Hi, the regional airport authority is about to tender for baggage trolleys and I want us in it. The passenger pushes it, and it nests in a row when nobody needs it. It has a touchscreen, at least 12 inch, for flight alerts, way-finding and adverts. It should also read a boarding pass and charge a phone. We'd make 3,000 a year for four years. Price weighs most in the scoring, so aim for a factory cost under €950 with tooling spread over the contract.

It carries 50 kg of cases plus 5 kg of hand luggage within reach, and weighs at most 25 kg empty. Ten nested carts must fit a 4.5 m bay. The gates are 750 mm clear, whichever way the wheels happen to stand. Keep it under 1,150 mm so short people see over it. Expect a 150 N push from each hand, someone leaning 400 N on one handhold, 150 N against the edge of the screen, and carts run into the row at 1 m/s. Carts get mopped round and stand in rain at the kerb.

The screen must last 12 hours away from the bay. Each bay has one 24 V DC supply, limited to 15 A, at its closed end; the fitting there is a separate job, built to suit the cart. All ten carts must be full again in 9 hours with no staff involved. A cart stays locked in the row until someone takes it at the screen, staff may pull on the row with 360 N, and a dead cart must still come out by hand. Housings round the battery and live contacts must be UL 94 V-0. The authority's workshop must be able to change a wheel, battery or screen with hand tools. We have our own machining, welding, tube, sheet and assembly shops, and regular suppliers for forgings, castings, extrusions, plastics, rubber, springs and electronics.

# The design

## What the bay and the passengers ask

Ten carts in 4.5 m is the target that shapes everything. With a cart about 840 mm long, the nesting pitch may be (4,500 − 840)/9 = 407 mm at most.

The load cases are 490 N on the deck, 49 N in the basket, 150 N forward on each grip, 400 N down on one grip, 150 N on the screen's edge and 360 N along the row. At 20 kg and 1 m/s, a cart brings ½ × 20 × 1² = 10 J into the row.

## Nesting and charging: the options

| Question | Option | Result |
|---|---|---|
| Nesting | Carts stand nose to tail | 10 × 840 = 8.4 m; too long |
| | Deck hinges up | Nests, but the hinge carries 490 N and can pinch fingers |
| | **Fixed deck, tapered and sloped** | No moving parts; pitch 335 mm |
| Charging | Swap packs | Needs staff |
| | Supply rail along the bay | 4.5 m of live fittings in each bay |
| | Inductive link between carts | At 90% a link, the tenth cart gets 0.9¹⁰ = 35% |
| | **Sprung contacts from cart to cart** | One supply feeds the row |

The base tapers 8° a side. Over one pitch it narrows by 335 × tan 8° = 47 mm a side, which takes the 39 mm beam of the cart ahead, its 6 mm rub strip and 2 mm of play. The deck falls 4.5°, or 26 mm a pitch, so it slides in under the deck ahead. The slope pushes a 50 kg load forward with 38 N. Soft cross bars and a stop 9 mm high hold it.

## Wheels that pass between wheels

The rear swivels are 492 mm apart and the front ones 274 mm, so trailing front forks pass the rear forks ahead with 55 mm a side. All four casters are alike: 100 mm wheels with 35 mm trail.

Each swivel has one double-row angular-contact bearing, 3201. I estimate 43 N m when a loaded cart takes a sill at walking pace. Over rows 19 mm apart that is 2.3 kN a row, against a static rating of about 2.8 kN. The blow's direct push and the cart's weight come on top, so this is to be tested.

## Base and upright

A welded base would need 26 threaded bosses and four true caster seats, and its distortion would eat the 2 mm of nesting play. A sand casting needs thicker walls than the beams' 3.2 mm. A die casting gives bosses and ribs in one shot, and its caster seats are milled in one set-up.

The upright has two posts, 25 × 44 mm. A 150 N push 700 mm above a post's foot gives 105 N m; on about 6,300 mm³ that is 17 MPa. The middle bar is cut from the same extrusion.

A crossbar would share the lean between both sides, but would lie over the basket's mouth. Two horn grips leave it open, so each must bear 400 N alone. At the end of its steel core the lever is 165 mm: 66 N m, or 1.3 kN on each of two dowels 52 mm apart. Two M6 screws clamp the joint and hold it against the outward tilt.

## The link between two carts

**Hook.** An electromagnet would need current all night and let go with a flat pack. A sprung acetal hook needs none. It snaps up behind two prongs on the next cart's nose, and the pull passes just below its pivot, so it doesn't open the hook. At the hook's weakest section, two cheeks 3.6 × 11.5 mm, 360 N with a 12.5 mm offset gives about 33 MPa, against a yield of 65.

**Release.** A geared actuator in the nose pushes down the hook ahead. It needs 5 N plus about 0.29 N for each newton of pull, so 34 N under a 100 N pull; it has 35 N at 9 V. Two hands pulling 300 N would hold the hook shut, so the screen must tell the passenger to ease off first. A button in the deck does the same by thumb, once staff have taken off its cover.

**Contacts.** They travel 10 mm and use 3 when docked. The bumper must stop the cart in the other 7. I estimate 0.6 kN/mm for its celled pads, which gives √(2 × 10/600,000) = 5.8 mm. The rear contacts stay dead until the next cart has pushed them in 1 mm and closed a switch.

**Power.** The pack has twelve 21700 cells and holds 11.1 V × 20 Ah = 222 Wh. The controller lets out 16 Ah between charges, which come back at 2 A in about 8.5 h. A docked cart draws about 1.3 A, so ten take 13 A.

## Materials and processes at 3,000 a year

| Pieces | Material | Process, and what it asks |
|---|---|---|
| Base, forks, feet, side rails, neck | A380 | Die cast; draft, cored bosses |
| Posts, middle bar, top bar | 6063-T6 | Extruded; screw ports in the posts' section |
| Grip cores; notch bar; battery strap | S355; DC01; DX51D | Laser cut and bent |
| Front and rear panel; rub strips | ABS; acetal | Cut from sheet; flat, so no mould |
| Heat spreader | 6061-T6 | Laser cut |
| Deck with mat; wheel core with tread | PP-GF30 or PP, with TPE | Moulded, then overmoulded |
| Basket; guides; bumper; hook | PP; PA6; TPU; acetal | Moulded |
| Caps, dust rings, wheel covers, poster strips | ABS | Moulded |
| Bezel, console, rear shell | PC-ABS | Moulded |
| Battery tub, lid, dock face | PC-ABS V0 | Moulded |
| Nose block, contact carriers, back plate, button and its cover | PA6-GF30 V0 | Moulded |
| Rear contacts; nose contacts | Phosphor bronze; brass | Stamped, gold plated |
| Axles; seat washers; terminal sleeves | 303; C45; brass | Turned |
| Grips | Skinned foam | Poured round the cores |
| Springs; gasket and battery pad; circuit boards | 304; foam; FR4 | Coiled; die cut; placed and reflowed |

The main bought parts are bearings, fasteners, actuator, switches, battery, 13.3-inch panel, touch glass, computer board, scanner, speakers, antennas and connectors.

## Cable route

Two 2.5 mm² bus leads run from the nose contacts through the charger board to the rear contacts. The head's cable runs under the deck, up inside the right post and through the top bar and neck. Bushes line its holes in the base, post and top bar.

## Assembly and service

Casters go on the base first, then strips, guides, bumper, nose and power module. The upright, the deck with the button's cover, the basket and the head follow, and the front panel covers the last plug.

- **Wheel:** two M6 screws.
- **Battery:** take off the deck (eight screws) and lift out the button. Part the plugs, undo two pan screws and four bolts, and lower the module. Its lid has six screws, and the battery's strap two.
- **Screen:** it changes with its whole head. Take off the front panel (13 screws), then one plug and four M5 screws.

## Check against the brief

- **Screen 12 inch:** met, 13.3. **Boarding pass, phone:** a scanner looks down over the basket and there are two USB sockets; to be tested. Charging is missed for passengers who come once the phones' 20 Wh is spent.
- **Volume 3,000:** met for the tools: four years take 48,000 forks, and an aluminium die usually lasts 100,000 shots.
- **Cost €950:** not costed; suppliers' prices, our shop hours and the tooling over 12,000 carts must be added up before we bid. One extrusion for three pieces, flat panels without moulds, and identical forks, feet and posts serve it.
- **50 kg and 5 kg:** to be tested, first on the front of the deck, which has no ribs.
- **Mass 25 kg:** met, about 20 kg, which leaves 5 kg for the brake.
- **Ten in 4.5 m:** met, 840 + 9 × 335 = 3.86 m.
- **750 mm gate:** met, under 550 mm with wheels trailing and about 662 mm with both rear wheels turned out.
- **Height 1,150 mm:** met, 1,027 mm.
- **150 N a hand:** to be tested; 17 MPa in the posts.
- **400 N lean:** to be tested. With the rear wheels swung forward, I estimate that the empty cart tilts at 490 N.
- **150 N on the screen's edge:** to be tested; 24 N m at the neck, or 160 N on each M4 screw.
- **1 m/s into the row:** to be tested; 5.8 of 7 mm is a thin margin, and the brake will thin it further: a cart of 25 kg would need 6.5 mm.
- **12 hours:** to be tested. Both sockets at their full 15 W would take 180 Wh in 12 hours; with the screen's 144 that is all of the 24 × 15 × 9/10 = 324 Wh that the bay can bring each cart, before losses. So the controller rations phones to 20 Wh between charges. That is about one phone's fill, which a day's passengers share; later ones get none. We must ask the authority whether that will do; more needs a larger pack, a faster charger and soon a stronger supply. Screen and phones then take 144 + 20 = 164 Wh. A pack of 155 Wh would miss that, and would fail the screen alone once it had lost 7%. This one still holds 222 × 0.8 = 178 Wh when it has lost a fifth, which leaves 14 Wh for what stays in it at the 9.9 V cut-off. The workshop must change it then; an older pack misses the 12 hours.
- **24 V, 15 A, ten carts in 9 hours, no staff:** 13 A and 8.5 h by calculation: 16 Ah at 2 A takes 8 h, and the taper at the end half an hour. Voltage drop along the row is to be tested. Longer rows charge in turns. The fitting at the bay's end must repeat a cart's rear contacts and hook.
- **Locked until taken, 360 N, dead cart by hand:** the hook, actuator and button provide it; strength and release under pull are to be tested. A passenger who found a bare button could use it too, so it lies under a cover 3 mm thick, between the bars of the mat. Two M3 screws with a pin in their sockets hold it, and staff carry the key. A dead cart waits for them, and shuts in the carts ahead of it; whether they can come soon enough is for the authority to say.
- **Rain and mopping:** to be tested; the module and the head's joint have seals and the pan drains, but the head's speaker slots and USB sockets are open, facing down.
- **V-0 housings:** V-0 grades are chosen for tub, lid, dock face, nose block, carriers and back plate; their UL cards must show it at walls of 2.5 mm. The hook and bumper beside the contacts are plain acetal and TPU. If the authority counts them as housings, the bumper needs a V-0 TPU, and the hook another plastic, as acetal is hardly to be had in V-0.
- **Hand tools:** met, though the battery takes longest.

Still open: standing safely on a slope is missed, as there is no brake and a loose cart can roll. It needs one that is freed only by a hand on either grip or by a cart nested behind, so that the last cart still brakes a row that is let go; how it acts on swivelling wheels, whether one can hold a row, and what it adds in cost and mass, has to be worked out. An obstacle narrower than 146 mm can pass between the bumper's legs and reach the nose contacts; they need a guard that gives way when carts dock, which isn't in the model yet. A kerb struck at 1 m/s may put 1.4 kN on each front wheel, 67 mm below the middle of its swivel bearing. That is 94 N m, twice the sill's load, or 4.9 kN a row against 2.8, and may dent the bearing. The swivel needs a larger one with its rows further apart, or the wheel a softer tread; test it and the base round it first.

I haven't yet drawn the brake into the model that follows. I won't release it for tooling until the brake and the contacts' guard are in.

design.py (build123d, millimetres) builds the pieces and their assembly, and ends with product, the parts list, where each made piece names the folder of its shop programs. Its other words: bodies: what moves as one, the first standing still; joins: how the copies of a body hold; joints: a tree, each at 0 in the pose drawn; holds_by: the pair that keeps a setting, or hand, or load; stops: copies that meet at the end of a range; followers: pushed along until they touch; rolls: how it runs on the floor; springs: their two ends; cables: drawn only; order: each copy with the way it comes from, and how far; show: about six seconds of the product at work; along: threaded on before the wire is fixed; carries: the load of its use; yearly: how many are made in a year; spec: the ratings, loads, sizes and flows of such a product; drives: what moves each axis; tools: tool points with their payload. Part 1 of 4:

FILE: design.py
"""Smart airport baggage cart: a pushed, nesting trolley on four casters, with a touchscreen and a battery that charges from cart to cart."""

import functools
import math
from bisect import bisect
from itertools import accumulate

from build123d import *


SIDES = (-1, 1)
UP, DOWN, AHEAD, BACK, LEFT, RIGHT = (0, 0, 1), (0, 0, -1), (0, 1, 0), (0, -1, 0), (-1, 0, 0), (1, 0, 0)

# Casters
REAR_TRACK, FRONT_TRACK = 492, 274
REAR_Y, FRONT_Y, TRAIL = -30, 650, 35  # the rear swivels stand far enough back for a lean on the grips, whichever way the wheels trail
WHEEL_R, TREAD_W = 50, 32
RIM_R, RIM_W, WHEEL_RIBS = 42.5, 29, 8
BEARING_D, BEARING_BORE, BEARING_W, INNER_RING_D = 28, 12, 8, 17.1  # ball bearing 6001
BEARING_GAP = 12  # between the two bearings of a wheel
SWIVEL_D, SWIVEL_W, SWIVEL_RING_D = 32, 15.9, 20  # double-row angular-contact bearing 3201, whose rows bear 19 apart
CIRCLIP_T, CIRCLIP_B, CIRCLIP_LUG, CIRCLIP_HOLE, CIRCLIP_GAP, GROOVE_D, GROOVE_W = 1.2, 3.2, 5.4, 2.5, 6.6, 33.7, 1.3  # DIN 472, bore 32
COVER_R, COVER_FOOT, COVER_CREST = 32, 15.8, 23.8
FORK_GAP, FORK_W, FORK_L = 40, 50, 56
CROWN_Z, CROWN_TOP, FORK_PARTING, LEG_RIBS = 106, 120, 101, (-21, -11)
LEG_R, LEG_ANGLE, LEG_SPREAD, LEG_FLAT_Z = 11, 60, 10, 63
FORK_HEAD_D, DUST_RING_D, NECK_D, SEAT_Z = 40, 45, 37, 131
SWIVEL_FOOT, SWIVEL_TOP = CROWN_Z + 3, SEAT_Z - 2.2
CIRCLIP_Z = SWIVEL_FOOT + SWIVEL_W
STOCK = 0.4  # on cast faces that are machined
SHUT_OFF = 4  # lean of the edges along which a mould's halves shut on each other
WALL_R, RIB_R = 1.2, 0.7  # inside corners of mouldings: half the wall between walls, a quarter at ribs and bosses
CASTERS = {"rear left": (-REAR_TRACK / 2, REAR_Y), "rear right": (REAR_TRACK / 2, REAR_Y),
           "front left": (-FRONT_TRACK / 2, FRONT_Y), "front right": (FRONT_TRACK / 2, FRONT_Y)}

# Base and deck: both taper and fall toward the nose, so that a cart runs in under the one ahead
BASE_FOOT, BASE_TOP, BASE_WALL, SKIN_T = 137, 203, 4, 4.5
NEST_PITCH, NOSE_Y, NOSE_R, TAIL_Y, WING_Y = 335, 700, 40, 62, REAR_Y + 35
FLANK_X, TAPER, SLOPE, BEAM_W = 260, 8, 4.5, 39  # the next cart has 2 of play at the rub strips, and 4.5 at the corner posts
BEAM_WALL, BEAM_ROOT_WALL = 3.2, 5.6  # a beam's inner wall is thicker where the pan meets it
DECK_Y, DECK_Z, DECK_T, DECK_RIB_FOOT = 174, 189, 3.5, 164
SILL_Y = DECK_Y + 12  # the deck's rear edge lies on the tail
PAN_Y, PAN_FLOOR = 424, BASE_FOOT + BASE_WALL
CORNER_W, CORNER_FOOT, CORNER_KNEE, CORNER_BACK, CORNER_FRONT = 52, 157, 174, -32, 41
FACET_X, FACET_L, CORNER_LEAN = (13.5, 21), 4, 2.5
CAP_SCREW_Y, CAP_T, CAP_BOSS, CAP_CORE_TOP = 25, 3, 3, 183
TAIL_RIBS = (22, 67, 131)
HEEL_Y = WING_Y + 8.6  # where the chamfer on a beam's rear end meets the flank
DECK_RIBS_X, DECK_RIBS_Y, DECK_ARCHES = (22, 67, 112), (16, 61, 106, 135, 150, 165, 180, 195), (-94, 0, 94)
DECK_SCREW_Y, DECK_LEAD, STOP_TOP = (200, 380, 558), 7.5, DECK_RIB_FOOT - 2.5
DECK_HOLE, DECK_WELL_D, DECK_SEAT, DECK_RIB_R = 5.3, 9.5, 2, 1  # the screws have 1.3 of room for the deck's shrinkage, which scatters by 1.1 from corner to corner
MAT_Y, MAT_BARS, MAT_PITCH, MAT_BAR_W, MAT_RUNNER_X, MAT_T, MAT_BED = 18, 17, 30, 9, 45, 2.5, 0.6
RUB_Y, RUB_Z, RUB_L, RUB_T, RUB_HOLES = 60, 152.5, 340, 6, (25, 165, 305)
DECK_LUG, DECK_LUG_D = (164, 170.5), 13
GUIDE_SCREWS = ((189, 284), (198, 336), (194, 378))
KEEL_X, KEEL_T, HORN_FOOT, HORN_T, NOSE_RIB_T = 72.5, 6.4, 87, 6.4, 4.5
BUMPER_W, BUMPER_SCREW_Y = 248, NOSE_Y - 16
BUMPER_SCREWS = [(s * x, BUMPER_SCREW_Y) for s in SIDES for x in (88, 112)]

# Upright
UPRIGHT_Y = 105
FOOT_X, FOOT_W, FOOT_L, FOOT_Z, FOOT_TOP = 148.5, 77, 74, 195, 212
FOOT_BOLTS = [(x, y) for x in (-27, 27) for y in (-26, 26)]
PANEL_W, PANEL_T, NOTCH_W, NOTCH_H, NICK, NICK_Z = 354, 3, 222, 22, 2, 235
PANEL_PLAY = 0.6  # between a panel and each side rail, for the frame's scatter and the panel's growth when warm
POST_W, POST_D, POST_PAD, PORT_Y = 25, 44, 6, 12.5
POST_X = (PANEL_W - POST_W) / 2
TOP_Z, TOP_BAR_T = 899, 9
POST_TOP = TOP_Z - TOP_BAR_T
STRIP_W, STRIP_L, STRIP_T, STRIP_X, STRIP_Z, STRIP_PITCH = 20, 299, 3, 162, 398.5, 139.5
STRIP_SCREW_Z = [STRIP_Z + k * STRIP_PITCH for k in (-1, 0, 1)]
BASKET_HOLE, BASKET_TABS, BASKET_TAB_Z = (158, 745), (-142, -28, 28, 142), 591
BASKET_TOP, BASKET_LIP, BASKET_FLOOR, BASKET_WALL = 755, 706, 598, 2.5
BASKET_DEPTH, BASKET_RISE, LATTICE_PITCH = 160, 3.2, 24
FLUTE = ((158, -111, 695), (148, -118, 674), (131, -153, 689))  # corners of the facet that tops the flute in each corner of the basket
MIDDLE_BAR_Z, CABLE_EXIT_Z, BUSH_D = BASKET_TAB_Z + 7.5, 790, 12
POST_SCREWS = [*((STRIP_X, z) for z in STRIP_SCREW_Z), BASKET_HOLE, (STRIP_X, 850)]
NOTCH_BAR_T, NOTCH_BAR_FOOT, NOTCH_SCREWS, NOTCH_SCREW_Z, NOTCH_TAB_Z = 1.52, 208, (-104, 0, 104), 218.5, 246
RAIL_TOP, RAIL_WALL, RAIL_SCREW_Z = 815, 3, (320, 545, 765)
GRIP_SCREW_Z, GRIP_CORE_T, GRIP_SPLAY, GRIP_BEND_Y = (842, 868), 6.35, 17, 74
DOWEL_Z, DOWEL_D, DOWEL_L = (829, 881), 6, 12  # ISO 2338; they take the grip's moment, 1.3 kN each under 400 N
DOWEL_SLIP, DOWEL_FLOAT = DOWEL_D + 0.03, 0.5  # the core's upper hole is a slot along the line of the dowels, so that their pitch may stray
# Horn grip, from its tip forward: y, underside, top, inner face, outer face, fullness, widest line
GRIP_ROWS = [(-80, 893, 924, 209, 241, 2.6, 225), (-55, 892, 926, 205, 240, 2.6, 222), (-20, 884, 926, 197, 231, 2.6, 214),
             (12, 868, 916, 188, 219, 2.8, 204), (42, 842, 906, 178, 207, 3, 193), (68, 820, 905, 171, 196, 3.6, 184),
             (95, 813, 905, 170, 191, 5, 181), (134, 813, 904, 170, 190, 5, 181)]

# Head: x across, y up the screen, z out of the glass
LEAN, HEAD_Y, HEAD_Z = 42, 17, 880.5
HEAD = Location((0, HEAD_Y, HEAD_Z), (90 - LEAN, 0, 0))
HEAD_W, HEAD_L, HEAD_R, BEZEL_T, GLASS_T = 325, 198, 14, 7, 1.8
SCREEN_W, SCREEN_L = 295, 166.5  # window: 0.6 clear all round the lit area of a 13.3-inch 16:9 panel
LCD_W, LCD_L, LCD_T, LCD_PLAY, LEDGE_T = 300.3, 177, 3, 0.25, 1.6
FLEX_AT, FLEX_SLOT = (55, 190.5), (26, 2.4)  # for the touch sensor's tail
CONSOLE_W, CHIN, HEAD_T, SHELL_T = 321, 21, 31, 2
SHELL_FLOOR = SHELL_T - HEAD_T
BEZEL_RIM, BEZEL_LAP, HEAD_SEAL_IN, HEAD_SEAL_W, HEAD_SEAL_T, HEAD_SEAL_FITTED = (HEAD_W - CONSOLE_W) / 2, 3, 2.6, 2, 2.5, 1.75
HEAD_POST_D = 7.4
HEAD_SCREWS = [(s * (LCD_W / 2 + LCD_PLAY + HEAD_POST_D / 2), y) for s in SIDES for y in (16, 52, 115, 178)]
USB_X, USB_Z, USB_PORT, PINHOLES, VENT_SLOT = (87, 106), -23.5, (15, 7.4), ((72, -18), (119, -18)), (-125, -13)
VESA_Y, VESA = 113, 75  # VESA 75 pattern, M4
VESA_HOLES = [(s * VESA / 2, VESA_Y + t * VESA / 2) for s in SIDES for t in SIDES]
NECK_W, NECK_L, NECK_SCREWS = 104, 110, [(s * 22, UPRIGHT_Y + y) for s in SIDES for y in (-7, 13)]
SPREADER_T, SPREADER_W, SPREADER_WAIST, SPREADER_ARMS = 3.42, 316.4, 192, ((44, 87), (143, 191))
MAIN_BOARD_Y, MAIN_BOARD_Z = 140, -20.5
MAIN_BOARD_HOLES = [(s * 56, t * 26) for s in SIDES for t in SIDES]
BOARD_T = 1.6
CONSOLE_BOARD, CONSOLE_BOARD_AT = (96, 52), (96.5, 8.5, USB_Z + 3.5 + BOARD_T)
CONSOLE_BOARD_HOLES = [(s * 28, t * 21.5) for s in SIDES for t in SIDES]
CONSOLE_PLUGS = {"power": (48, 11.5), "main": (19, 26), "signal": (6.5, 26), "left speaker": (-8, 26), "right speaker": (-18, 26)}
SPEAKER_AT, ANTENNAS = (115, 115), ((-45, 2), (15, 2))
SCANNER_AT = (-95, 10)  # looks straight down, and reads a boarding pass held face up over the basket, 100 below and in the user's sight

# Power module
MODULE_W, MODULE_FOOT, MODULE_TOP = 304, 64, 163
TUB_L, TUB_FOOT, TUB_RIM, TUB_WALL, TUB_FLANGE, TUB_DRAFT = 136, 68, 129.5, 2.5, 4, 0.5
TUB_Y = PAN_Y + TUB_L / 2
GASKET_T, GASKET_FITTED, LID_T = 2, 1.35, 3
LID_Z = TUB_RIM + GASKET_FITTED
MODULE_BOLTS = [(s * 133, t * 47) for s in SIDES for t in SIDES]
LID_SIDE_SCREW, LID_END_SCREW, LID_SPIGOTS = (80, 53.5), 137.5, (11, 5.6)
LID_SCREWS = [*((s * LID_SIDE_SCREW[0], t * LID_SIDE_SCREW[1]) for s in SIDES for t in SIDES), *((s * LID_END_SCREW, 0) for s in SIDES)]
GROMMET_X, GROMMET_Y, GROMMET_PITCH, GROMMET_HOLE = {"rear": -54, "nose": -26, "release": 30, "head": 48}, -37, 13, 8
GROMMETS = [(x, GROMMET_Y + s * GROMMET_PITCH / 2) for name, x in GROMMET_X.items() for s in (SIDES if name in ("rear", "nose") else (0,))]
TUB_INSERT_D, ACCESS_HOLE, MODULE_BOLT_HOLE, WALL_GROMMET_AT = 8, 8, 7.5, (-66.5, 114)
BATTERY, BATTERY_Y, PAD_T, PAD_FITTED = (146, 68, 50), 22, 3, 2
BATTERY_Z = TUB_FOOT + TUB_WALL + PAD_FITTED
STRAP_T, STRAP_W, STRAP_Z, STRAP_SCREW_X = 1.21, 24, 95, 81.5
CHARGER, CHARGER_AT = (138, 42), (0, -38, 79.5)
CHARGER_HOLES = [(s * 64.5, t * 16.5) for s in SIDES for t in SIDES]
CHARGER_PLUGS = {"nose": (-26, 0), "rear": (-54, 0), "sensor": (-25, 17), "battery": (36, 12), "thermistor": (24, 15), "release": (36.5, -4), "switch": (62, 7), "head": (62, -5)}
XT30, XT60 = (5.2, 10.2, 17, 5, 1.8), (8.2, 15.8, 24, 7.2, 4.5)  # width, length, mated height, pitch, hole
SWITCH_AT, SWITCH_HOLE = (104, -30), 20

# Dock face: x across, y up, z toward the next cart
DOCK_Y, DOCK_PLATE, DOCK_DEPTH, STOP_DEPTH, DOCK_WALL = PAN_Y - 1, 18, 44, 36, 2.5
DOCK = Location((0, DOCK_Y, 0), (90, 0, 0))
TIER_Z, SHELF_Z, ROOF_Z, ROOF_T, STEP_Z = 113, 121, 160, 2.8, 98
VENTS, DOCK_RIBS, DOCK_LEDGES = (108, 118.5, 129, 139.5), (-57, -34, 0, 34, 57), (80, 91)
TWIN_RIB_X, NIB_X, NIB_Z = 8, 9, 136.5
WHEEL_ROOM = [(MODULE_FOOT, 20), (80, 24), (104, 43.5)]  # height and depth of the frame where the front wheels of the next cart swing past
DOCK_SCREWS = [(s * x, z) for s in SIDES for x, z in ((90, 85.5), (112, 103))]
CONTACT_X, CONTACT_Z, CONTACT_W, CONTACT_H, CONTACT_T = 40.5, 131, 49, 8.4, 0.61
GUIDE_DEPTH = 37  # of the contacts' sleeves
CONTACT_TRAVEL, DOCKED_TRAVEL = 10, 3
NOSE_FACE, NOSE_PLATE_TOP = NOSE_Y + 3, BASE_FOOT - 3.5
CONTACT_Y = NOSE_FACE - NEST_PITCH - DOCKED_TRAVEL
CARRIER_FOOT, CARRIER_TOP, CARRIER_L, CARRIER_EAR, CONTACT_SCREW_Y = -5, 8, 45, 2, 9
BACK_PLATE_Y = CONTACT_Y + CARRIER_L + CONTACT_TRAVEL
BACK_PLATE_SCREWS, BACK_PLATE_TOP = ((-45.5, 106), (45.5, 106)), 147
SPRING_D, CONTACT_SPRING_L = 8, 31
LATCH_SPRING_D, LATCH_SPRING_L, LATCH_SPRING_Y = 10, 24, -30
LEAD_X, LEAD_Y, GUARD_D, GUARD_L = 29, CONTACT_Y + 17, 9, 19
GUARD_Y = LEAD_Y + DOCKED_TRAVEL + 1
# The outlet switch rides on the left carrier: it closes after 1 of the contact's travel, and opens 1 before the contacts part
SENSOR, SENSOR_PITCH, SENSOR_HOLE, SENSOR_PIN_D, SENSOR_PIN_L, SENSOR_PRESSED, SENSOR_RAMP = (12.8, 6.5, 5.8), 6.5, 2, 2.4, 2.3, 1.5, 40
SENSOR_AT = (-CONTACT_X - 14, CONTACT_Y + CARRIER_L - 0.1, CONTACT_Z + CARRIER_TOP - SENSOR_PRESSED + SENSOR_PIN_L)
SENSOR_HOLES, SENSOR_LEAD_D = [(s * SENSOR_PITCH / 2, SENSOR[1] - 1.5) for s in SIDES], 2.5
LATCH_W, LATCH_FOOT, LATCH_Z, LATCH_PIN, LATCH_SWING = 32, 72, 92, 5, 12
LATCH_Y, LATCH_ROOF = BACK_PLATE_Y - LATCH_PIN / 2 - 0.35, 95.5
BUTTON_Y, BUTTON, BUTTON_TRAVEL, BUTTON_PLAY, BUTTON_HOLE = 386.5, (26, 16), 6.4, 1, 7.5  # the hand release, flush in the deck
BUTTON_COVER, BUTTON_COVER_Y, BUTTON_COVER_SEAT = (80, 20, 3), BUTTON_Y - DECK_Y + 0.5, 1.3  # on the deck, between two bars and the runners of its mat
BUTTON_COVER_SCREWS = [(s * 35.5, BUTTON_COVER_Y) for s in SIDES]
NOSE_BLOCK_W, NOSE_BLOCK_L, NOSE_BLOCK_FOOT, NOSE_BLOCK_WALL, NOSE_PLATE_T = 136, 64, 120, 2.5, 1.21
NOSE_WALL_Y = NOSE_FACE - NOSE_PLATE_T
STRIKER_Y, STRIKER_Z, STRIKER_T, STRIKER_X = NOSE_FACE - 8.6, 86, 5.5, (5, 14)
ACTUATOR, ACTUATOR_STROKE, PUSH_ROD_D, PUSH_ROD_AHEAD, PUSH_ROD_Z = (48, 24, 37), 14, 6, 2, 97.5
ACTUATOR_Y, ACTUATOR_Z = NOSE_WALL_Y - NOSE_BLOCK_WALL - ACTUATOR[1] / 2 - 0.5, BASE_FOOT - ACTUATOR[2]
SLEEVE_D, SLEEVE_BORE, SLEEVE_FLANGE_D, SLEEVE_FLANGE_T = 7.5, 4.3, 11.112, 1.5
NOSE_SCREWS, NOSE_STUD_Y = [(s * x, y) for s in SIDES for x, y in ((58, 646), (58, 689))], NOSE_FACE - 17
NOSE_WINDOW_Y, NOSE_WAY_X, NOSE_DRAINS = 660, 40, ((-58, 667), (0, 655), (58, 667))
PAN_SCREWS = [(s * NOSE_WAY_X, 154.5) for s in SIDES]  # they draw the dock face onto the pan's wall; a straight driver reaches them along the cables' ways

# Screws: diameter: (head diameter, head height, key)
HEADS = {"ISO4762": {5: (8.5, 5, 4), 6: (10, 6, 5), 8: (13, 8, 6), 12: (18, 12, 10)},
         "ISO7380": {3: (5.7, 1.65, 2), 4: (7.6, 2.2, 2.5), 5: (9.5, 2.75, 3), 6: (10.5, 3.3, 4), 8: (14, 4.4, 5)},
         "ISO10642": {4: (8.96, 2.48, 2.5), 6: (13.44, 3.72, 4), 8: (17.92, 4.96, 5)},
         "TAPPING": {2.9: (5.5, 2.4, 0), 3.5: (6.6, 2.9, 0)}}
TAP_DRILL = {4: 3.3, 5: 4.2, 6: 5, 8: 6.8}
CLEAR = {3: 3.4, 4: 4.5, 5: 5.5, 6: 6.6, 8: 9}
PILOT = {2.9: 2.3, 3.5: 2.8}


def tan(degrees):
    return math.tan(math.radians(degrees))


def polar(start, length, degrees):
    return start[0] + length * math.cos(math.radians(degrees)), start[1] + length * math.sin(math.radians(degrees))


def rect(x0, x1, y0, y1, r=0):
    return [(x0, y0, r), (x1, y0, r), (x1, y1, r), (x0, y1, r)]


def centred(x, y, width, length, r=0):
    return rect(x - width / 2, x + width / 2, y - length / 2, y + length / 2, r)


def flipped(corners, side=-1):
    return [(side * c[0], *c[1:]) for c in corners]


def both(half):
    """The whole outline from its right half."""
    return [*half, *flipped(half)[::-1]]


def bends(corners):
    """Each corner with its radius and the directions in which the outline reaches and leaves it."""
    points = [Vector(c[0], c[1]) for c in corners]
    for k, (c, p) in enumerate(zip(corners, points)):
        yield p, (c[2] if len(c) > 2 else 0), (p - points[k - 1]).normalized(), (points[(k + 1) % len(points)] - p).normalized()


def inset(corners, by):
    """The outline moved inward; its radii follow."""
    hand = math.copysign(1, sum(a[0] * b[1] - a[1] * b[0] for a, b in zip(corners, [*corners[1:], corners[0]])))
    moved = []
    for p, r, a, b in bends(corners):
        q = p + Vector(-a.Y - b.Y, a.X + b.X) * (hand * by / (1 + a.dot(b)))
        moved.append((q.X, q.Y, r and max(r - by * math.copysign(1, hand * a.cross(b).Z), 0.3)))
    return moved


def outline(corners, z=0, on=Plane.XY):
    """A closed wire through corners (x, y) or (x, y, radius)."""
    runs = []
    for p, r, a, b in bends(corners):
        half = math.radians(a.get_angle(b)) / 2
        points = [p - a * r * math.tan(half), p + (b - a).normalized() * r * (1 / math.cos(half) - 1), p + b * r * math.tan(half)] if r else [p]
        runs.append([on.from_local_coords((q.X, q.Y, z)) for q in points])
    edges = []
    for run, following in zip(runs, [*runs[1:], runs[0]]):
        if len(run) == 3:
            edges.append(Edge.make_three_point_arc(*run))
        if (following[0] - run[-1]).length > 1e-6:
            edges.append(Edge.make_line(run[-1], following[0]))
    return Wire(edges)


def sketch(corners, z=0, on=Plane.XY):
    return Face(outline(corners, z, on))


def lofted(levels, on=Plane.XY):
    """A solid through levels (z, corners), straight from each to the next."""
    return Solid.make_loft([outline(corners, z, on) for z, corners in levels], ruled=True)


def block(corners, z0, z1, draft=0, edge=0, on=Plane.XY):
    """The outline drawn from z0 to z1, narrowing by the draft; edge rounds its far end."""
    solid = lofted([(z0, corners), (z1, inset(corners, abs(z1 - z0) * tan(draft)))], on) if draft else Solid.extrude(sketch(corners, z0, on), on.z_dir * (z1 - z0))
    return solid.fillet(edge, solid.faces().sort_by(Axis(on.origin, on.z_dir))[-1 if z1 > z0 else 0].edges()) if edge else solid


def across(corners, half=400):
    """A side view (y, z), drawn through in x."""
    return block(corners, -half, half, on=Plane.YZ)


def lengthwise(corners, y0=-200, y1=800):
    """A rear view (x, z), drawn through in y."""
    return block(corners, -y0, -y1, on=Plane.XZ)


def peg(x, y, d, z0, z1, draft=0, on=Plane.XY):
    """A round boss or pin from z0 to z1, narrowing by the draft."""
    foot, high = Plane(on.from_local_coords((x, y, z0)), z_dir=on.z_dir * math.copysign(1, z1 - z0)), abs(z1 - z0)
    return Solid.make_cone(d / 2, d / 2 - high * tan(draft), high, foot) if draft else Solid.make_cylinder(d / 2, high, foot)


def pilot(x, y, screw, mouth, end):
    """A moulded hole in which a screw cuts its own thread."""
    return peg(x, y, PILOT[screw], mouth, end, 0.6)


def turned(corners):
    """A half section (r, z), revolved about z."""
    return Solid.revolve(sketch(corners, on=Plane.XZ), 360, Axis.Z)


def cut(shapes):
    add(shapes, mode=Mode.SUBTRACT)


def keep(shape):
    add(shape, mode=Mode.INTERSECT)


def inside_corners(part, where=lambda p: True):
    """The sharp hollow edges of a part whose middle p passes where."""
    faces = {}
    for face in part.faces():
        for edge in face.edges():
            faces.setdefault(edge, []).append(face)
    pairs = [(edge, p, *(face.normal_at(p) for face in pair)) for edge, pair in faces.items() if len(pair) == 2 and where(p := edge @ 0.5)]
    return [edge for edge, p, a, b in pairs if a.get_angle(b) > 30 and a.cross(b).dot(edge % 0.5) < 0]


def level(z):
    """Picks the points at this height."""
    return lambda p: abs(p.Z - z) < 0.01


def rounded_room(room):
    """A moulded hollow that is open below, with all its other edges rounded."""
    return room.fillet(WALL_R, room.edges() - room.faces().sort_by(Axis.Z)[0].edges())


def pointing(at, way):
    """The place of a screw that is driven along way."""
    return Plane(at, z_dir=-Vector(way)).location


def drilled(at, way, d, depth, **more):
    return {"at": tuple(Vector(at)), "along": tuple(Vector(way)), "d": d, "depth": depth, **more}


def tapped(at, way, size, thread):
    return drilled(at, way, TAP_DRILL[size], thread + round(0.55 * size, 1), tap=size, tap_depth=thread)


def sunk(size):
    """Diameter of the countersink for an ISO 10642 head."""
    return HEADS["ISO10642"][size][0]


def drill(holes):
    """Cuts drilled, reamed, tapped and countersunk holes; a depth counts to the drill's tip."""
    tools = []
    for hole in holes:
        r = hole.get("ream", hole["d"]) / 2
        mouth = hole.get("tap", 2 * r) / 2
        wide = hole.get("countersink", 2 * mouth) / 2
        section = [(0, 0.3), (wide, 0.3), *([(wide, 0), (mouth, mouth - wide)] if wide > mouth else [])]
        if "tap" in hole:
            section += [(mouth, -hole["tap_depth"]), (r, -hole["tap_depth"])]
        tools.append(turned([*section, (r, 0.6 * r - hole["depth"]), (0, -hole["depth"])]).moved(pointing(hole["at"], hole["along"])))
    cut(tools)


def countersunk(x, y, z, size, depth):
    """A moulded hole for a countersunk screw, down from z."""
    head, r = sunk(size) / 2, CLEAR[size] / 2
    return turned([(0, 2), (head + 0.1, 2), (head, 0), (r, r - head), (r, -depth), (0, -depth)]).moved(Location((x, y, z)))


def bent(path, t, radius):
    """The section of a strip of thickness t bent along its outer or inner face, path; the metal lies to its left."""
    corners = list(bends(path))
    near, far = [], []
    for k, (p, _, a, b) in enumerate(corners):
        a, b = (b, b) if k == 0 else (a, a) if k == len(corners) - 1 else (a, b)
        turn, q = a.cross(b).Z, p + Vector(-a.Y - b.Y, a.X + b.X) * (t / (1 + a.dot(b)))
        near.append((p.X, p.Y, abs(turn) > 1e-6 and radius + t * (turn > 0)))
        far.append((q.X, q.Y, abs(turn) > 1e-6 and radius + t * (turn < 0)))
    return [*near, *far[::-1]]


# ---- Casters ----

def make_wheel_core():
    hub, seat, web = RIM_W / 2, BEARING_D / 2 + 0.1, 1.6
    with BuildPart() as core:
        half = [(12.6, 0), (12.7, BEARING_GAP / 2), (seat, BEARING_GAP / 2), (seat + 0.1, hub - 0.5), (seat + 0.6, hub), (16.8, hub), (17, web, 1),
                (31, web, 1), (31.2, hub), (33.6, hub), (33.8, web, 1), (RIM_R - 3.6, web, 1), (RIM_R - 3.3, hub), (RIM_R - 0.3, hub), (RIM_R, 0)]
        revolve(sketch([*half, *[(c[0], -c[1], *c[2:]) for c in half[-2:0:-1]]], on=Plane.XZ), Axis.Z)
        with PolarLocations(0, WHEEL_RIBS):
            add([block(rect(16, RIM_R - 2, -1.1, 1.1), s, s * (hub - 2), 1) for s in SIDES])
        land = turned(rect(BEARING_D / 2 - 0.1, seat + 0.5, BEARING_GAP / 2, hub - 1)) & block(rect(0, 20, -0.8, 0.8), 0, hub, 0.6)
        with PolarLocations(0, WHEEL_RIBS):  # straight crush ribs grip the bearings, 0.2 tight; the axle's clamp shuts the shoulder in between them
            add([land, land.mirror(Plane.XY)])
    return core.part


def make_tread():
    w, hub = TREAD_W / 2, RIM_W / 2
    with BuildPart() as tread:
        with BuildSketch(Plane.XZ):
            with BuildLine():
                ThreePointArc((WHEEL_R - 1.2, -w), (WHEEL_R, 0), (WHEEL_R - 1.2, w))
                Polyline((WHEEL_R - 1.2, w), (RIM_R - 2.5, w), (RIM_R - 2.4, hub), (RIM_R - 0.3, hub), (RIM_R, 0),
                         (RIM_R - 0.3, -hub), (RIM_R - 2.4, -hub), (RIM_R - 2.5, -w), (WHEEL_R - 1.2, -w))
            shoulders = make_face().vertices().group_by(Axis.X)[-1]
            fillet(shoulders, 2.5)
        revolve(axis=Axis.Z)
    return tread.part


def leg_outline(play=0):
    """The lower end of a fork leg, along x from the axle."""
    apex = (-(LEG_R + play) / math.sin(math.radians(LEG_SPREAD)), 0)
    return [(*apex, LEG_R + play), polar(apex, 40 - apex[0], -LEG_SPREAD), polar(apex, 40 - apex[0], LEG_SPREAD)]


def cover_dome(wall):
    with BuildPart() as dome:
        with BuildSketch(Plane.XZ.shift_origin((0, 0, COVER_FOOT))):
            Ellipse(COVER_R - wall, COVER_CREST - COVER_FOOT - wall)
            Rectangle(COVER_R + 1, COVER_R, align=(Align.MIN, Align.MIN), mode=Mode.INTERSECT)
        revolve(axis=Axis.Z)
    return dome.part


def make_wheel_cover():
    floor, wall = FORK_GAP / 2 - 1.1, 1.8
    with BuildPart() as cover:
        add(cover_dome(0))
        cut(cover_dome(wall) - block(leg_outline(0.4 + wall), floor - wall, COVER_CREST, -2))
        cut(block(leg_outline(0.4), floor, COVER_CREST + 1, -2))  # the leg lies in this recess and keeps the cover from turning
        add(turned([(6, BEARING_GAP / 2 + BEARING_W), (8.2, BEARING_GAP / 2 + BEARING_W), (8.4, floor - 1), (8.3, FORK_GAP / 2), (6, FORK_GAP / 2)]))
        cut(peg(0, 0, BEARING_BORE + 0.15, FORK_GAP / 2, COVER_FOOT - 3, -1))
    return cover.part


AXLE_COLLAR_D, AXLE_THREAD = 15, 13.5


def make_axle():
    r, end, collar = BEARING_BORE / 2, FORK_GAP / 2, BEARING_GAP / 2
    with BuildPart() as axle:
        half = [(0, end), (r - 0.5, end), (r, end - 0.5), (r, collar), (AXLE_COLLAR_D / 2, collar)]
        revolve(sketch([*half, *[(x, -z) for x, z in half[::-1]]], on=Plane.XZ), Axis.Z)
        drill([tapped((0, 0, s * end), (0, 0, -s), 6, AXLE_THREAD) for s in SIDES])
    return axle.part


LEG_APEX = polar((-TRAIL, WHEEL_R), -LEG_R / math.sin(math.radians(LEG_SPREAD)), LEG_ANGLE)
FORK_KNEE = (-FORK_L / 2, LEG_APEX[1] + (-FORK_L / 2 - LEG_APEX[0]) * tan(LEG_ANGLE + LEG_SPREAD))
SHOULDER_D, FORK_SEAT_D = 27, SWIVEL_D - 0.015  # N7
FORK_HOLES = [drilled((s * FORK_W / 2, -TRAIL, WHEEL_R), (-s, 0, 0), CLEAR[6], 9, countersink=sunk(6)) for s in SIDES]


@functools.cache
def fork_casting():
    w, l, seat = FORK_W / 2, FORK_L / 2, SWIVEL_D / 2 - STOCK
    with BuildPart() as fork:
        add(lofted([(z, [(-x, -60), (x, -60), (x, y, 6), (-x, y, 6)]) for z, x, y in
                    ((36, w - 0.2, l - 1), (FORK_PARTING, w + 0.5, l), (CROWN_TOP - 1.5, w + 0.1, l - 0.6), (CROWN_TOP, w - 1.2, l - 2))]))
        keep(across([(*LEG_APEX, LEG_R), (*polar(LEG_APEX, 98, LEG_ANGLE - LEG_SPREAD), 20), (l + 2, 87), (l + 2, CROWN_TOP),
                     (0.6 - l, CROWN_TOP, 2), FORK_KNEE], 40))
        add([lofted([(z, flipped(rect(w - 1, w + high, y - half, y + half), s)) for z, high, half in ((78, 0.6, 1.1), (86, 1.9, 1.3), (FORK_PARTING, 2.2, 1.6), (110, 1.9, 1.3), (116, 0.6, 1.1))])
             for s in SIDES for y in LEG_RIBS])
        cut(block(rect(-FORK_GAP / 2 + 0.2, FORK_GAP / 2 - 0.2, -70, l - 3.5), 36, CROWN_Z, 0.7))
        cut(lengthwise([(-18.9, 60), (18.9, 60), (18.9, 88), (12, 98, 14), (-12, 98, 14), (-18.9, 88)], 0, 40))  # arch in the front web
        cut([block(both([(18.8, s * (l - 4.5), 2.5), (18.8, s * 7.5, 1), (16.6, s * 7.5, 1), (14.4, s * 12.4, 10), (8, s * 19, 10)]), CROWN_Z - 1, CROWN_TOP - 4.5, 1.5) for s in SIDES])  # cores round the bearing's boss
        add(peg(0, 0, FORK_HEAD_D, CROWN_TOP, SWIVEL_TOP, 1.5))
        cut(turned([(0, CROWN_Z - 1), (SHOULDER_D / 2 - 0.1, CROWN_Z - 1), (SHOULDER_D / 2, SWIVEL_FOOT + STOCK), (seat - 0.2, SWIVEL_FOOT + STOCK), (seat + 0.15, SWIVEL_TOP + 1), (0, SWIVEL_TOP + 1)]))
    return fork.part


def make_fork():
    r = FORK_SEAT_D / 2
    with BuildPart() as fork:
        add(fork_casting())
        cut(turned([(0, SWIVEL_TOP), (r + 0.4, SWIVEL_TOP), (r, SWIVEL_TOP - 0.4), (r, SWIVEL_FOOT), (0, SWIVEL_FOOT)]))  # seat for the 3201 bearing; the load stands on its shoulder
        cut(peg(0, 0, GROOVE_D, CIRCLIP_Z, CIRCLIP_Z + GROOVE_W))
        cut(block(rect(-FORK_GAP / 2, FORK_GAP / 2, -70, 0), 30, LEG_FLAT_Z))  # flats for the axle's ends
        drill(FORK_HOLES)
    return fork.part


def make_dust_ring():
    r, bore, top = DUST_RING_D / 2, FORK_HEAD_D / 2 - 0.03, SEAT_Z - 0.7  # 0.2 tight over the powder coat, and shut in under the neck
    eye = SEAT_WASHER_D / 2 + 0.4
    with BuildPart() as ring:
        revolve(sketch([(bore, CROWN_TOP), (r, CROWN_TOP), (r - 0.2, top, 1), (eye, top), (eye, SWIVEL_TOP + 0.2),
                        (bore - (SWIVEL_TOP + 0.2 - CROWN_TOP) * tan(1.5), SWIVEL_TOP + 0.2)], on=Plane.XZ), Axis.Z)
    return ring.part


SEAT_WASHER_D, SEAT_WASHER_T, SEAT_SLEEVE_D, SEAT_SLEEVE_BORE = 25.4, 3, 17, 12.2
SEAT_SLEEVE_L = SEAT_Z - SEAT_WASHER_T - CIRCLIP_Z


def stepped_ring(bore, d, length, flange_d, flange_t):
    """A sleeve from z = 0, with a flange on top."""
    with BuildPart() as ring:
        revolve(sketch([(bore / 2, 0), (d / 2, 0), (d / 2, length), (flange_d / 2, length), (flange_d / 2, length + flange_t), (bore / 2, length + flange_t)], on=Plane.XZ), Axis.Z)
    return ring.part


def make_seat_washer():
    # Spreads the kingpin's clamp from the inner ring onto the soft casting
    return stepped_ring(SEAT_SLEEVE_BORE, SEAT_SLEEVE_D, SEAT_SLEEVE_L, SEAT_WASHER_D, SEAT_WASHER_T)


# ---- Base ----

def flank(y):
    """Half the width of the base."""
    return FLANK_X - y * tan(TAPER)


def deck_level(y):
    """Height of the face that the deck lies on."""
    return DECK_Z - (y - DECK_Y) * tan(SLOPE)


def between_beams(y0, y1, r=0, less=0):
    return both([(flank(y0) - BEAM_W - less, y0, r), (flank(y1) - BEAM_W - less, y1, r)])


DECK = Location((0, DECK_Y, DECK_Z), (-SLOPE, 0, 0))
BASE_PLAN = both([(172, TAIL_Y, 30), (216, WING_Y), (flank(WING_Y), WING_Y), (flank(NOSE_Y), NOSE_Y, NOSE_R)])
DECK_SCREWS = [(s * (flank(y) - BEAM_W + 8), (y - DECK_Y) / math.cos(math.radians(SLOPE))) for s in SIDES for y in DECK_SCREW_Y] + [(s * 85, 453) for s in SIDES]


def on_deck(x, y, z=0):
    return (DECK * Location((x, y, z))).position


def beam_face(side):
    """The inner face of a side beam: x runs forward along it, z toward the middle of the cart."""
    along = Vector(-side * tan(TAPER), 1, 0).normalized()
    normal = Vector(-side * along.Y, side * along.X, -tan(1))
    return Plane((side * (flank(RUB_Y) - BEAM_W - (RUB_Z - BASE_FOOT) * tan(1) / along.Y), RUB_Y, RUB_Z), x_dir=along, z_dir=normal)


def under_top(by):
    """All that lies by or more under the base's top: a hump in the middle, wings up to the corners, and the fall toward the nose."""
    side = across([(-90, 100), (-90, BASE_TOP - by), (72, BASE_TOP - by), (150 - by / 4, 198 - by), (DECK_Y - by / 4, DECK_Z - by),
                   (720, deck_level(720) - by), (720, 100)])
    rear = lengthwise(both([(300, 90), (300, 206 - by), (222, 206 - by), (176, FOOT_Z - by, 60), (121, FOOT_Z - by, 40), (82, BASE_TOP + 1 - by)]))
    return side & rear


def foot_seats(by):
    return [block(centred(s * FOOT_X, UPRIGHT_Y, FOOT_W + 1 + 2 * by, FOOT_L + 1 + 2 * by, 6 + by), FOOT_Z - by, 210, -3) for s in SIDES]


def corner_outline(by=0, setback=0):
    """Narrower toward the rear, to let the beams of the next cart pass. The back face widens as it is set back between its two facets."""
    narrow, wide = FACET_X
    return inset(both([(narrow + (wide - narrow) * setback / FACET_L, CORNER_BACK + setback, 2), (wide, CORNER_BACK + FACET_L, 2), (CORNER_W / 2, 20, 20), (CORNER_W / 2, CORNER_FRONT, 7)]), by)


def cup_outline(by):
    """The inside of a corner post, and the spigot of its cap."""
    return inset(both([(FACET_X[1], CORNER_BACK + CORNER_LEAN, 8), (CORNER_W / 2, 20, 20), (CORNER_W / 2, CORNER_FRONT, 7)]), by)


def corner_room(by=0):
    return lofted([(CORNER_FOOT + 4 - by, cup_outline(4.5 - by)), (BASE_TOP + 1, cup_outline(3.7 - by))])


def nose_room(by=0):
    return block(inset(both([(flank(604) - 7, 604, 6), (flank(NOSE_Y - 5) - 5, NOSE_Y - 5, NOSE_R - 5)]), -by - 0.75), 170, PAN_FLOOR - by, 1.5, 1.5)


PAN_WINDOWS = [rect(-64, 64, 438, 478, 8), rect(-64, 64, 504, 544, 8), *[centred(s * x, y, 6, 6, 2.9) for s in SIDES for x, y in ((61, 615), (104, 638), (96, 666))]]  # the small ones drain the nose
NOSE_WINDOW = centred(0, NOSE_WINDOW_Y, 92, 12, 4)  # for the nose's leads and plugs
CABLE_LINE = [(flank(y) - BEAM_W - 15, y) for y in (150, 440)]  # the head cable runs along the right beam, under the deck
CABLE_WAYS = [*(centred(s * LEAD_X, PAN_Y + 2, 8, 12) for s in SIDES), *(centred(s * NOSE_WAY_X, 547, 13, 126) for s in SIDES), centred(CABLE_LINE[1][0] + 2, PAN_Y + 2, 12, 12)]
TUNNEL_ROOF, TUNNEL_TOP = [(TAIL_Y + 4, 191), (112, 177), (200, 171)], 185


def pan_wall(z):
    """y of the pan's rear face, on which the dock face bears."""
    return PAN_Y - (z - BASE_FOOT) * tan(1)


def pan_inside(z):
    return PAN_Y + BASE_WALL - 1 + (180 - z) * tan(1.5)


def nut_room(x, y):
    return peg(x, y, NECK_D - 9, BASE_FOOT, CORNER_FOOT + 6, -1.5)


def nose_ribs():
    """On the right: a collar over the caster's neck, and ribs from it to the rim, the beam and the cross walls."""
    (x, y), t, r = CASTERS["front right"], NOSE_RIB_T, NECK_D / 2
    plans = [rect(u - t / 2, u + t / 2, y0, y1) for u, y0, y1 in ((KEEL_X, 491, NOSE_Y - 3), (x - r + t / 2, 558, NOSE_Y - 3), (x, 602, y), (x + r - t / 2, 602, y))]
    plans.append(rect(KEEL_X, flank(y) - 3.5, y - t / 2, y + t / 2))
    ribs = peg(x, y, NECK_D + 1, 156, PAN_FLOOR - 1, -2).fuse(*[block(inset(plan, 0.65), 166, PAN_FLOOR - 1, -2) for plan in plans])
    return (ribs & under_top(0.3) & block(inset(BASE_PLAN, 3), BASE_FOOT, 170)) - nut_room(x, y)


def horn():
    """On the right: it backs a leg of the bumper, outside the circle in which the front wheel swivels, and its keel runs back under a rib."""
    plate = lofted([(z, rect(KEEL_X - 2.8 + d, x - d, NOSE_Y - 0.05 - HORN_T + d, NOSE_Y - 0.05 - d, 1.5))
                    for z, x in ((BASE_FOOT, 95), (99, 95), (HORN_FOOT, 82)) for d in [(BASE_FOOT - z) * tan(1.1)]])
    side = [(NOSE_Y, BASE_FOOT), (NOSE_Y, HORN_FOOT), (NOSE_Y - 8, HORN_FOOT), (FRONT_Y, 110, 60), (566, BASE_FOOT - 3), (564, BASE_FOOT)]
    return plate + (block(rect(KEEL_X - KEEL_T / 2, KEEL_X + KEEL_T / 2, 560, NOSE_Y - 1.5), BASE_FOOT, HORN_FOOT - 1, 1.3) & across(side))

@functools.cache
def base_casting():
    skin = under_top(SKIN_T).cut(*foot_seats(SKIN_T))
    with BuildPart() as base:
        add(block(BASE_PLAN, BASE_FOOT, 210, 1))
        keep(under_top(0))
        rim = [e for e in base.edges() if min(v.Z for v in e.vertices()) > BASE_FOOT + 1 and e.center().Y > WING_Y + 1
               and outline(inset(BASE_PLAN, (e.center().Z - BASE_FOOT) * tan(1)), e.center().Z).distance_to(e.center()) < 0.5]
        fillet(rim, 3)
        cut(foot_seats(0))
        # The next cart runs in between the beams
        tunnel = block(between_beams(WING_Y - 15, SILL_Y + 10), BASE_FOOT, 195, 1) & across([(-30, 100), (-30, 191), *TUNNEL_ROOF, (200, 100)])
        cut(tunnel & lengthwise(both([(260, 90), (260, TUNNEL_TOP), (122, TUNNEL_TOP), (92, 191.5)])))
        cut(block(between_beams(SILL_Y, PAN_Y, 4), BASE_FOOT, 200, 1))
        heel = [(215, -15), (285, -15), (285, 60), (flank(HEEL_Y) + 0.1, HEEL_Y - WING_Y + 0.2), (flank(WING_Y + 5) - 4, 1.6), (215, 1.6)]
        cut([block(flipped(heel, s), BASE_FOOT, TUNNEL_TOP, 1).moved(Location((0, WING_Y, 0))) for s in SIDES])
        # Corner posts and caster necks
        for x, y in CASTERS.values():
            here = Location((x, y, 0))
            if y == REAR_Y:
                add(lofted([(CORNER_FOOT, corner_outline(0.5, CORNER_LEAN)), (CORNER_KNEE, corner_outline()), (BASE_TOP, corner_outline(0.7, CORNER_LEAN))]).moved(here))
                cut(corner_room().moved(here))
                add(peg(x, y + CAP_SCREW_Y, 11, CORNER_FOOT + 3, BASE_TOP - CAP_BOSS, 1))
                cut(peg(x, y + CAP_SCREW_Y, 6.5, CORNER_FOOT, CAP_CORE_TOP, 2))
            add(peg(x, y, NECK_D, CORNER_FOOT + 1 if y == REAR_Y else BASE_FOOT + 1, SEAT_Z - STOCK, 1))
            cut([nut_room(x, y), peg(x, y, 11, BASE_FOOT + 1, SEAT_Z - 1, 2)])
        # Hollow beams, and a ribbed tail under the upright
        bays = [[(flank(y) - x, y, 3) for x, y in ((BEAM_W - inner, y0), (BEAM_WALL, y0), (BEAM_WALL, y1), (BEAM_W - BEAM_WALL, y1))]
                for y0, y1 in ((WING_Y + 6, 198.5), (201.5, 282.5), (285.5, 334.5), (337.5, 378.5), (381.5, 556.5), (559.5, 600))
                for inner in [BEAM_ROOT_WALL if y0 < PAN_Y < y1 else BEAM_WALL]]
        edges, end, beam = TAIL_RIBS, SILL_Y - 3.2, lambda y: flank(y) - BEAM_W - 0.7
        bays += [rect(a + 1, b - 1, TAIL_Y + 3.4, end, 3) for a, b in zip(edges, edges[1:])]
        bays += [[(edges[2] + 1, TAIL_Y + 3.4, 3), (173.5, TAIL_Y + 3.4, 20), (beam(9), 9, 1.5), (beam(90), 90, 1.5), (edges[2] + 1, 90, 3)],
                 [(edges[2] + 1, 92, 3), (beam(92), 92, 1.5), (beam(end), end, 3), (edges[2] + 1, end, 3)]]
        rooms = [block(flipped(bay, s), BASE_FOOT if k < 6 else 165, 205, 1) for k, bay in enumerate(bays) for s in SIDES]
        rooms = [room & skin for room in [*rooms, block(rect(1 - edges[0], edges[0] - 1, TAIL_Y + 3.4, end, 3), 165, 205, 1)]]
        cut([room.fillet(1.2, room.faces().sort_by(Axis.Z)[-1].edges()) if room.bounding_box().min.Y > DECK_Y else room for room in rooms])
        # The pan, over the module and the front casters
        cut([block(between_beams(y0, y1, 6), 180, PAN_FLOOR, 1.5, 1.5) for y0, y1 in ((pan_inside(180), 490), (492, 557), (559, 600.5))])
        cut(nose_room())
        add([shape for half in (nose_ribs(), horn()) for shape in (half, half.mirror(Plane.YZ))])
        add(block(inset(NOSE_WINDOW, -2.8), PAN_FLOOR - 1, PAN_FLOOR + 2.5, 3))  # this rim keeps the pan's water out of the nose block
        cut([block(window, BASE_FOOT - 1, PAN_FLOOR + 3, -3) for window in [*PAN_WINDOWS, NOSE_WINDOW]])
        for x, y in DECK_SCREWS:
            at = on_deck(x, y)
            add(peg(x, at.Y - 0.5, 10, at.Z - 1, at.Z - 16, 2) if abs(x) > 100 else peg(x, at.Y - 0.5, 10, PAN_FLOOR, 160, 2) & under_top(0))
            cut(peg(x, at.Y - 0.2, 2.7, at.Z + 0.5, at.Z - DECK_LEAD, 3))
        add([peg(s * x, y, 12, deck_level(y) - 2, BASE_FOOT, 1) for s in SIDES for x, y in GUIDE_SCREWS])
        cut([core for s in SIDES for x, y in GUIDE_SCREWS for core in (peg(s * x, y, 7, deck_level(y) + 1, BASE_FOOT + 17, 1.5), peg(s * x, y, 3.6, BASE_FOOT, BASE_FOOT + 10, 3))])
        # Bosses that give the screws of the rub strips and the bumper their thread
        behind = [beam_face(s).from_local_coords((x, 0, -4.9)) for s in SIDES for x in RUB_HOLES]
        add([peg(p.X, p.Y, 9.4, 200, RUB_Z - 6, 0.7) & under_top(1.5) for p in behind])
        add([peg(x, y, 9.5, PAN_FLOOR - 1, PAN_FLOOR + 3.5, 2) for x, y in BUMPER_SCREWS])
        # Ways for the cables
        cut([block(way, BASE_FOOT + 6, 180, -3) - under_top(9) for way in CABLE_WAYS])
        cut([block(centred(x, 491, 12, 12), z - 4.5, 180, -3) for x, z in PAN_SCREWS])
        cut(block(centred(CABLE_LINE[0][0] - 5, SILL_Y - 1.5, 11, 12), 170, 183, 3))
    return base.part


KINGPIN_HOLE = 12.1
BASE_HOLES = [
    *[tapped(on_deck(x, y), on_deck(x, y, -1) - on_deck(x, y), 4, 10) for x, y in DECK_SCREWS],
    *[drilled((s * FOOT_X + x, UPRIGHT_Y + y, FOOT_Z), DOWN, CLEAR[6], 8) for s in SIDES for x, y in FOOT_BOLTS],
    drilled((POST_X, UPRIGHT_Y, FOOT_Z), DOWN, BUSH_D, 10),
    *[drilled((x, TUB_Y + y, PAN_FLOOR), DOWN, MODULE_BOLT_HOLE, 7) for x, y in MODULE_BOLTS],  # wide, so that the dock face seats first
    *[drilled((x, pan_wall(z), z), AHEAD, CLEAR[4], 7) for x, z in PAN_SCREWS],
    *[drilled((x, y, PAN_FLOOR), DOWN, 3.9, 6) for x, y in NOSE_SCREWS],
    *[tapped((x, y, BASE_FOOT), UP, 4, 9) for x, y in BUMPER_SCREWS],
    *[tapped((s * x, y, BASE_FOOT), UP, 5, 12) for s in SIDES for x, y in GUIDE_SCREWS],
    *[tapped(beam_face(s).from_local_coords((x, 0, 0)), -beam_face(s).z_dir, 4, 10) for s in SIDES for x in RUB_HOLES],
    *[tapped((s * REAR_TRACK / 2, REAR_Y + CAP_SCREW_Y, BASE_TOP - CAP_BOSS), DOWN, 4, 8) for s in SIDES]]


def make_base():
    with BuildPart() as base:
        add(base_casting())
        for x, y in CASTERS.values():  # the four seats are faced in one plane
            cut([peg(x, y, NECK_D + 2, SEAT_Z, SEAT_Z - 1), peg(x, y, KINGPIN_HOLE, SEAT_Z, BASE_FOOT + 1), peg(x, y, KINGPIN_HOLE + 0.6, SEAT_Z, SEAT_Z + 1, 45)])
        drill(BASE_HOLES)
    return base.part


def make_corner_cap():
    fit = 4
    with BuildPart() as cap:
        add(block(corner_outline(-0.5, CORNER_LEAN), 0, CAP_T, 1, 1.8))
        add(lofted([(0, cup_outline(fit)), (-7, cup_outline(fit + 0.15)), (-8, cup_outline(fit + 0.6))]))
        cut(block(cup_outline(fit + 2), -9, 0.5, 1, 0.6))
        add(peg(0, CAP_SCREW_Y, 10, 1, -CAP_BOSS, 2))
        cut(countersunk(0, CAP_SCREW_Y, CAP_T, 4, CAP_T + CAP_BOSS + 1))
    return cap.part


DECK_L = (NOSE_Y - 4 - DECK_Y) / math.cos(math.radians(SLOPE))


def mat_half(y):
    return flank(DECK_Y + y) - 48


@functools.cache
def make_deck_mat():
    # Soft bars on two runners, in a shallow bed in the deck: they grip hard cases and chock their wheels
    first, last = MAT_Y, MAT_Y + (MAT_BARS - 1) * MAT_PITCH
    with BuildPart() as mat:
        add([block(centred(0, y, 2 * mat_half(y), MAT_BAR_W, 3), DECK_T, DECK_T + z, 8) for y in range(first, last + 1, MAT_PITCH) for z in (MAT_T, -MAT_BED)])
        add([block(centred(s * MAT_RUNNER_X, (first + last) / 2, MAT_BAR_W, last - first), DECK_T, DECK_T + z, 8) for s in SIDES for z in (MAT_T - 0.5, -MAT_BED)])
    return mat.part


def button_plan(play=0):
    return inset(centred(0, BUTTON_Y, *BUTTON, 6), -play)


def make_deck():
    plan = both([(flank(DECK_Y) - 16, 1, 10), (flank(NOSE_Y) - 3.5, DECK_L, NOSE_R - 4)])
    span = lambda y: flank(DECK_Y + y) - BEAM_W - RUB_T - 2
    stop_y = DECK_L - 11
    stop = STOP_TOP - on_deck(0, stop_y - 2).Z
    with BuildPart() as deck:
        ribs = [block(rect(s * x - 1.6, s * x + 1.6, DECK_RIBS_Y[0], 243), 0.5, -15, 0.7) for s in SIDES for x in DECK_RIBS_X]
        ribs += [block(centred(0, BUTTON_Y - DECK_Y + 1 + s * (BUTTON[1] / 2 + 2.4), 2 * DECK_RIBS_X[0], 2.6), 0.5, -15, 0.7) for s in SIDES]  # these guide the release button
        add(ribs + [block(centred(0, y, 2 * span(y), 3.4), 0.5, -15, 0.7) for y in DECK_RIBS_Y])
        keep(block(rect(-300, 300, 100, 500), DECK_RIB_FOOT, 250).moved(DECK.inverse()))
        cut([lengthwise([(x - 9, 160), (x + 9, 160), (x + 7, 167.5, 4), (x - 7, 167.5, 4)], 250, 380).moved(DECK.inverse()) for x in DECK_ARCHES])
        add(block(plan, 0, DECK_T, 1, 1.5))
        # The stop at the nose is as high as will pass under the cart ahead; its gussets lead it in
        add(block(centred(0, stop_y, 250, 3.4, 1.5), DECK_T - 0.2, stop, 1.5, 1))
        fillet(inside_corners(deck.part), DECK_RIB_R)
        for s in SIDES:  # round lugs keep the next cart down at its beams
            x, y, r = s * DECK_LUG[0], DECK_RIBS_Y[1], DECK_LUG_D / 2
            foot = DECK_LUG[1] - r - on_deck(0, y).Z
            add(lengthwise([(x - r - 0.3, 0.5), (x - r, foot, r - 0.1), (x + r, foot, r - 0.1), (x + r + 0.3, 0.5)]) & block(centred(x, y - 0.3, 20, 4.4), 0.5, foot - 1, 0.7))
        (x0, y0), (x1, y1) = [(x, y - DECK_Y) for x, y in CABLE_LINE]
        cut(block([(x0 - 2.3, y0), (x0 + 2.3, y0), (x1 + 2.3, y1), (x1 - 2.3, y1)], -16, -2, 0.6, DECK_RIB_R))  # these slots grip the head cable, clear of the next cart
        cut([make_deck_mat(), *[block(button_plan(0.8), 0, z, -2).moved(Location((0, 0.5 - DECK_Y, 0))) for z in (DECK_T + 0.1, -DECK_RIB_R)]])
        gusset = across([(stop_y, 0), (stop_y, stop - 0.6), (stop_y + 1, stop - 0.6), (DECK_L - 2, DECK_T), (DECK_L - 2, 0)])
        add([block(centred(x, stop_y + 5, 2.6, 12), DECK_T - 0.2, stop, 1) & gusset for x in range(-105, 106, 30)])
        cut([hole for x, y in DECK_SCREWS for hole in (peg(x, y, DECK_HOLE, -1, DECK_T), peg(x, y, DECK_WELL_D, DECK_SEAT, DECK_T + 1, -5))])
        add([peg(x, y, 7.2, 0.5, -4.5, 1) for x, y in BUTTON_COVER_SCREWS])  # bosses for the inserts of the button's cover
        cut([peg(x, y, 4, DECK_T, DECK_T - 6.5, 0.55) for x, y in BUTTON_COVER_SCREWS])
    return deck.part


RUB_OUTLINE = [(0, -15, 4), (RUB_L, -13, 4), (RUB_L, 13, 4), (0, 15, 4)]
RUB_SINKS = [drilled((x, 0, RUB_T), DOWN, CLEAR[4], RUB_T + 3, countersink=sunk(4)) for x in RUB_HOLES]  # the next cart slides over the heads


def make_rub_strip():
    with BuildPart() as strip:
        extrude(sketch(RUB_OUTLINE), RUB_T, dir=UP)
        drill(RUB_SINKS)
    return strip.part


GUIDE_TOP, GUIDE_WELL = BASE_FOOT - 1.5, BASE_FOOT - 4
GUIDE_KEEL = [(114, [(185, 335, 2), (186, 389.5, 2), (171, 389.5, 3), (171, 368, 20)]),
              (123, [(203, 292, 2), (197.6, 391.2, 3), (167.3, 391.2, 4), (167.3, 372, 25)])]
GUIDE_SHELF = [(123, [(206, 247, 2), (198, 391.5, 3), (167, 391.5, 4), (167, 247, 13)]),
               (GUIDE_TOP, [(221, 244, 3), (204.5, 392, 4), (163.5, 392, 5), (163.5, 244, 15)])]
GUIDE_RAMP = [(238, GUIDE_TOP - 5), (270, GUIDE_TOP), (270, BASE_FOOT), (238, BASE_FOOT)]


def guide_room(wall):
    (foot, low), (knee, high) = GUIDE_KEEL
    keel = lofted([(foot + wall, inset(low, 0.85 * wall)), (knee, inset(high, 1.1 * wall)), (knee + wall + 0.5, inset(high, 1.1 * wall - 0.2))])
    return keel + lofted([(knee + wall, inset(GUIDE_SHELF[0][1], wall)), (GUIDE_TOP + 0.1, inset(GUIDE_SHELF[1][1], 1.1 * wall))])


def make_guide_right():
    """Its keel fends off the front fork of a cart that comes in askew, outside the circle in which that fork swivels.
    Its shelf lies 1.5 under that cart's flank, and carries its nose through a dip, clear of the contacts."""
    with BuildPart() as guide:
        add([lofted(GUIDE_KEEL), lofted(GUIDE_SHELF)])
        cut([guide_room(2.7), across(GUIDE_RAMP)])
        x, y = GUIDE_SCREWS[0]
        add([block(rect(160, 225, v - 1.4, v + 1.4), 113, GUIDE_TOP, 0.5) & guide_room(1) for v in (y, 310, 357)])
        add(block(rect(x, x + 24, y - 1.1, y + 1.1), GUIDE_TOP - 1, BASE_FOOT, 3))  # this heel bears on a rib of the beam
        for x, y in GUIDE_SCREWS:
            add(peg(x, y, 16.5, 115, GUIDE_TOP, 1) & guide_room(0.5))
            add(peg(x, y, 12, GUIDE_TOP - 1, BASE_FOOT, 3))
            cut([peg(x, y, 11.2, 112, GUIDE_WELL, 1), peg(x, y, CLEAR[5], GUIDE_WELL - 1, BASE_FOOT + 1)])
    return guide.part


def make_guide_left():
    with BuildPart() as guide:
        add(mirror(make_guide_right(), Plane.YZ, mode=Mode.PRIVATE))
    return guide.part


BUMPER_T, BUMPER_TOP, BUMPER_BAR_FOOT, BUMPER_BAR_T, BUMPER_FLANGE = 4, BASE_FOOT + 9, BASE_FOOT + 3.5, 9, 23
BUMPER_FRONT, BUMPER_GAP = DOCK_Y - STOP_DEPTH + NEST_PITCH, 73
BUMPER_LEG, BUMPER_LEG_FOOT = (21, 16), STRIKER_Z - 2
BUMPER_CELL_D, BUMPER_CELL_PITCH = 4.5, (7.2, 6.3)
BUMPER_CELLS = [(s * (BUMPER_W / 2 - 4.6 - BUMPER_CELL_PITCH[0] * k), NOSE_Y + 4.6 + BUMPER_CELL_PITCH[1] * row) for s in SIDES for row in range(3) for k in range(4)]


def bumper_leg_plan():
    return rect(BUMPER_GAP + 0.4, BUMPER_GAP + BUMPER_LEG[0], NOSE_Y + 0.3, NOSE_Y + BUMPER_LEG[1], 1)
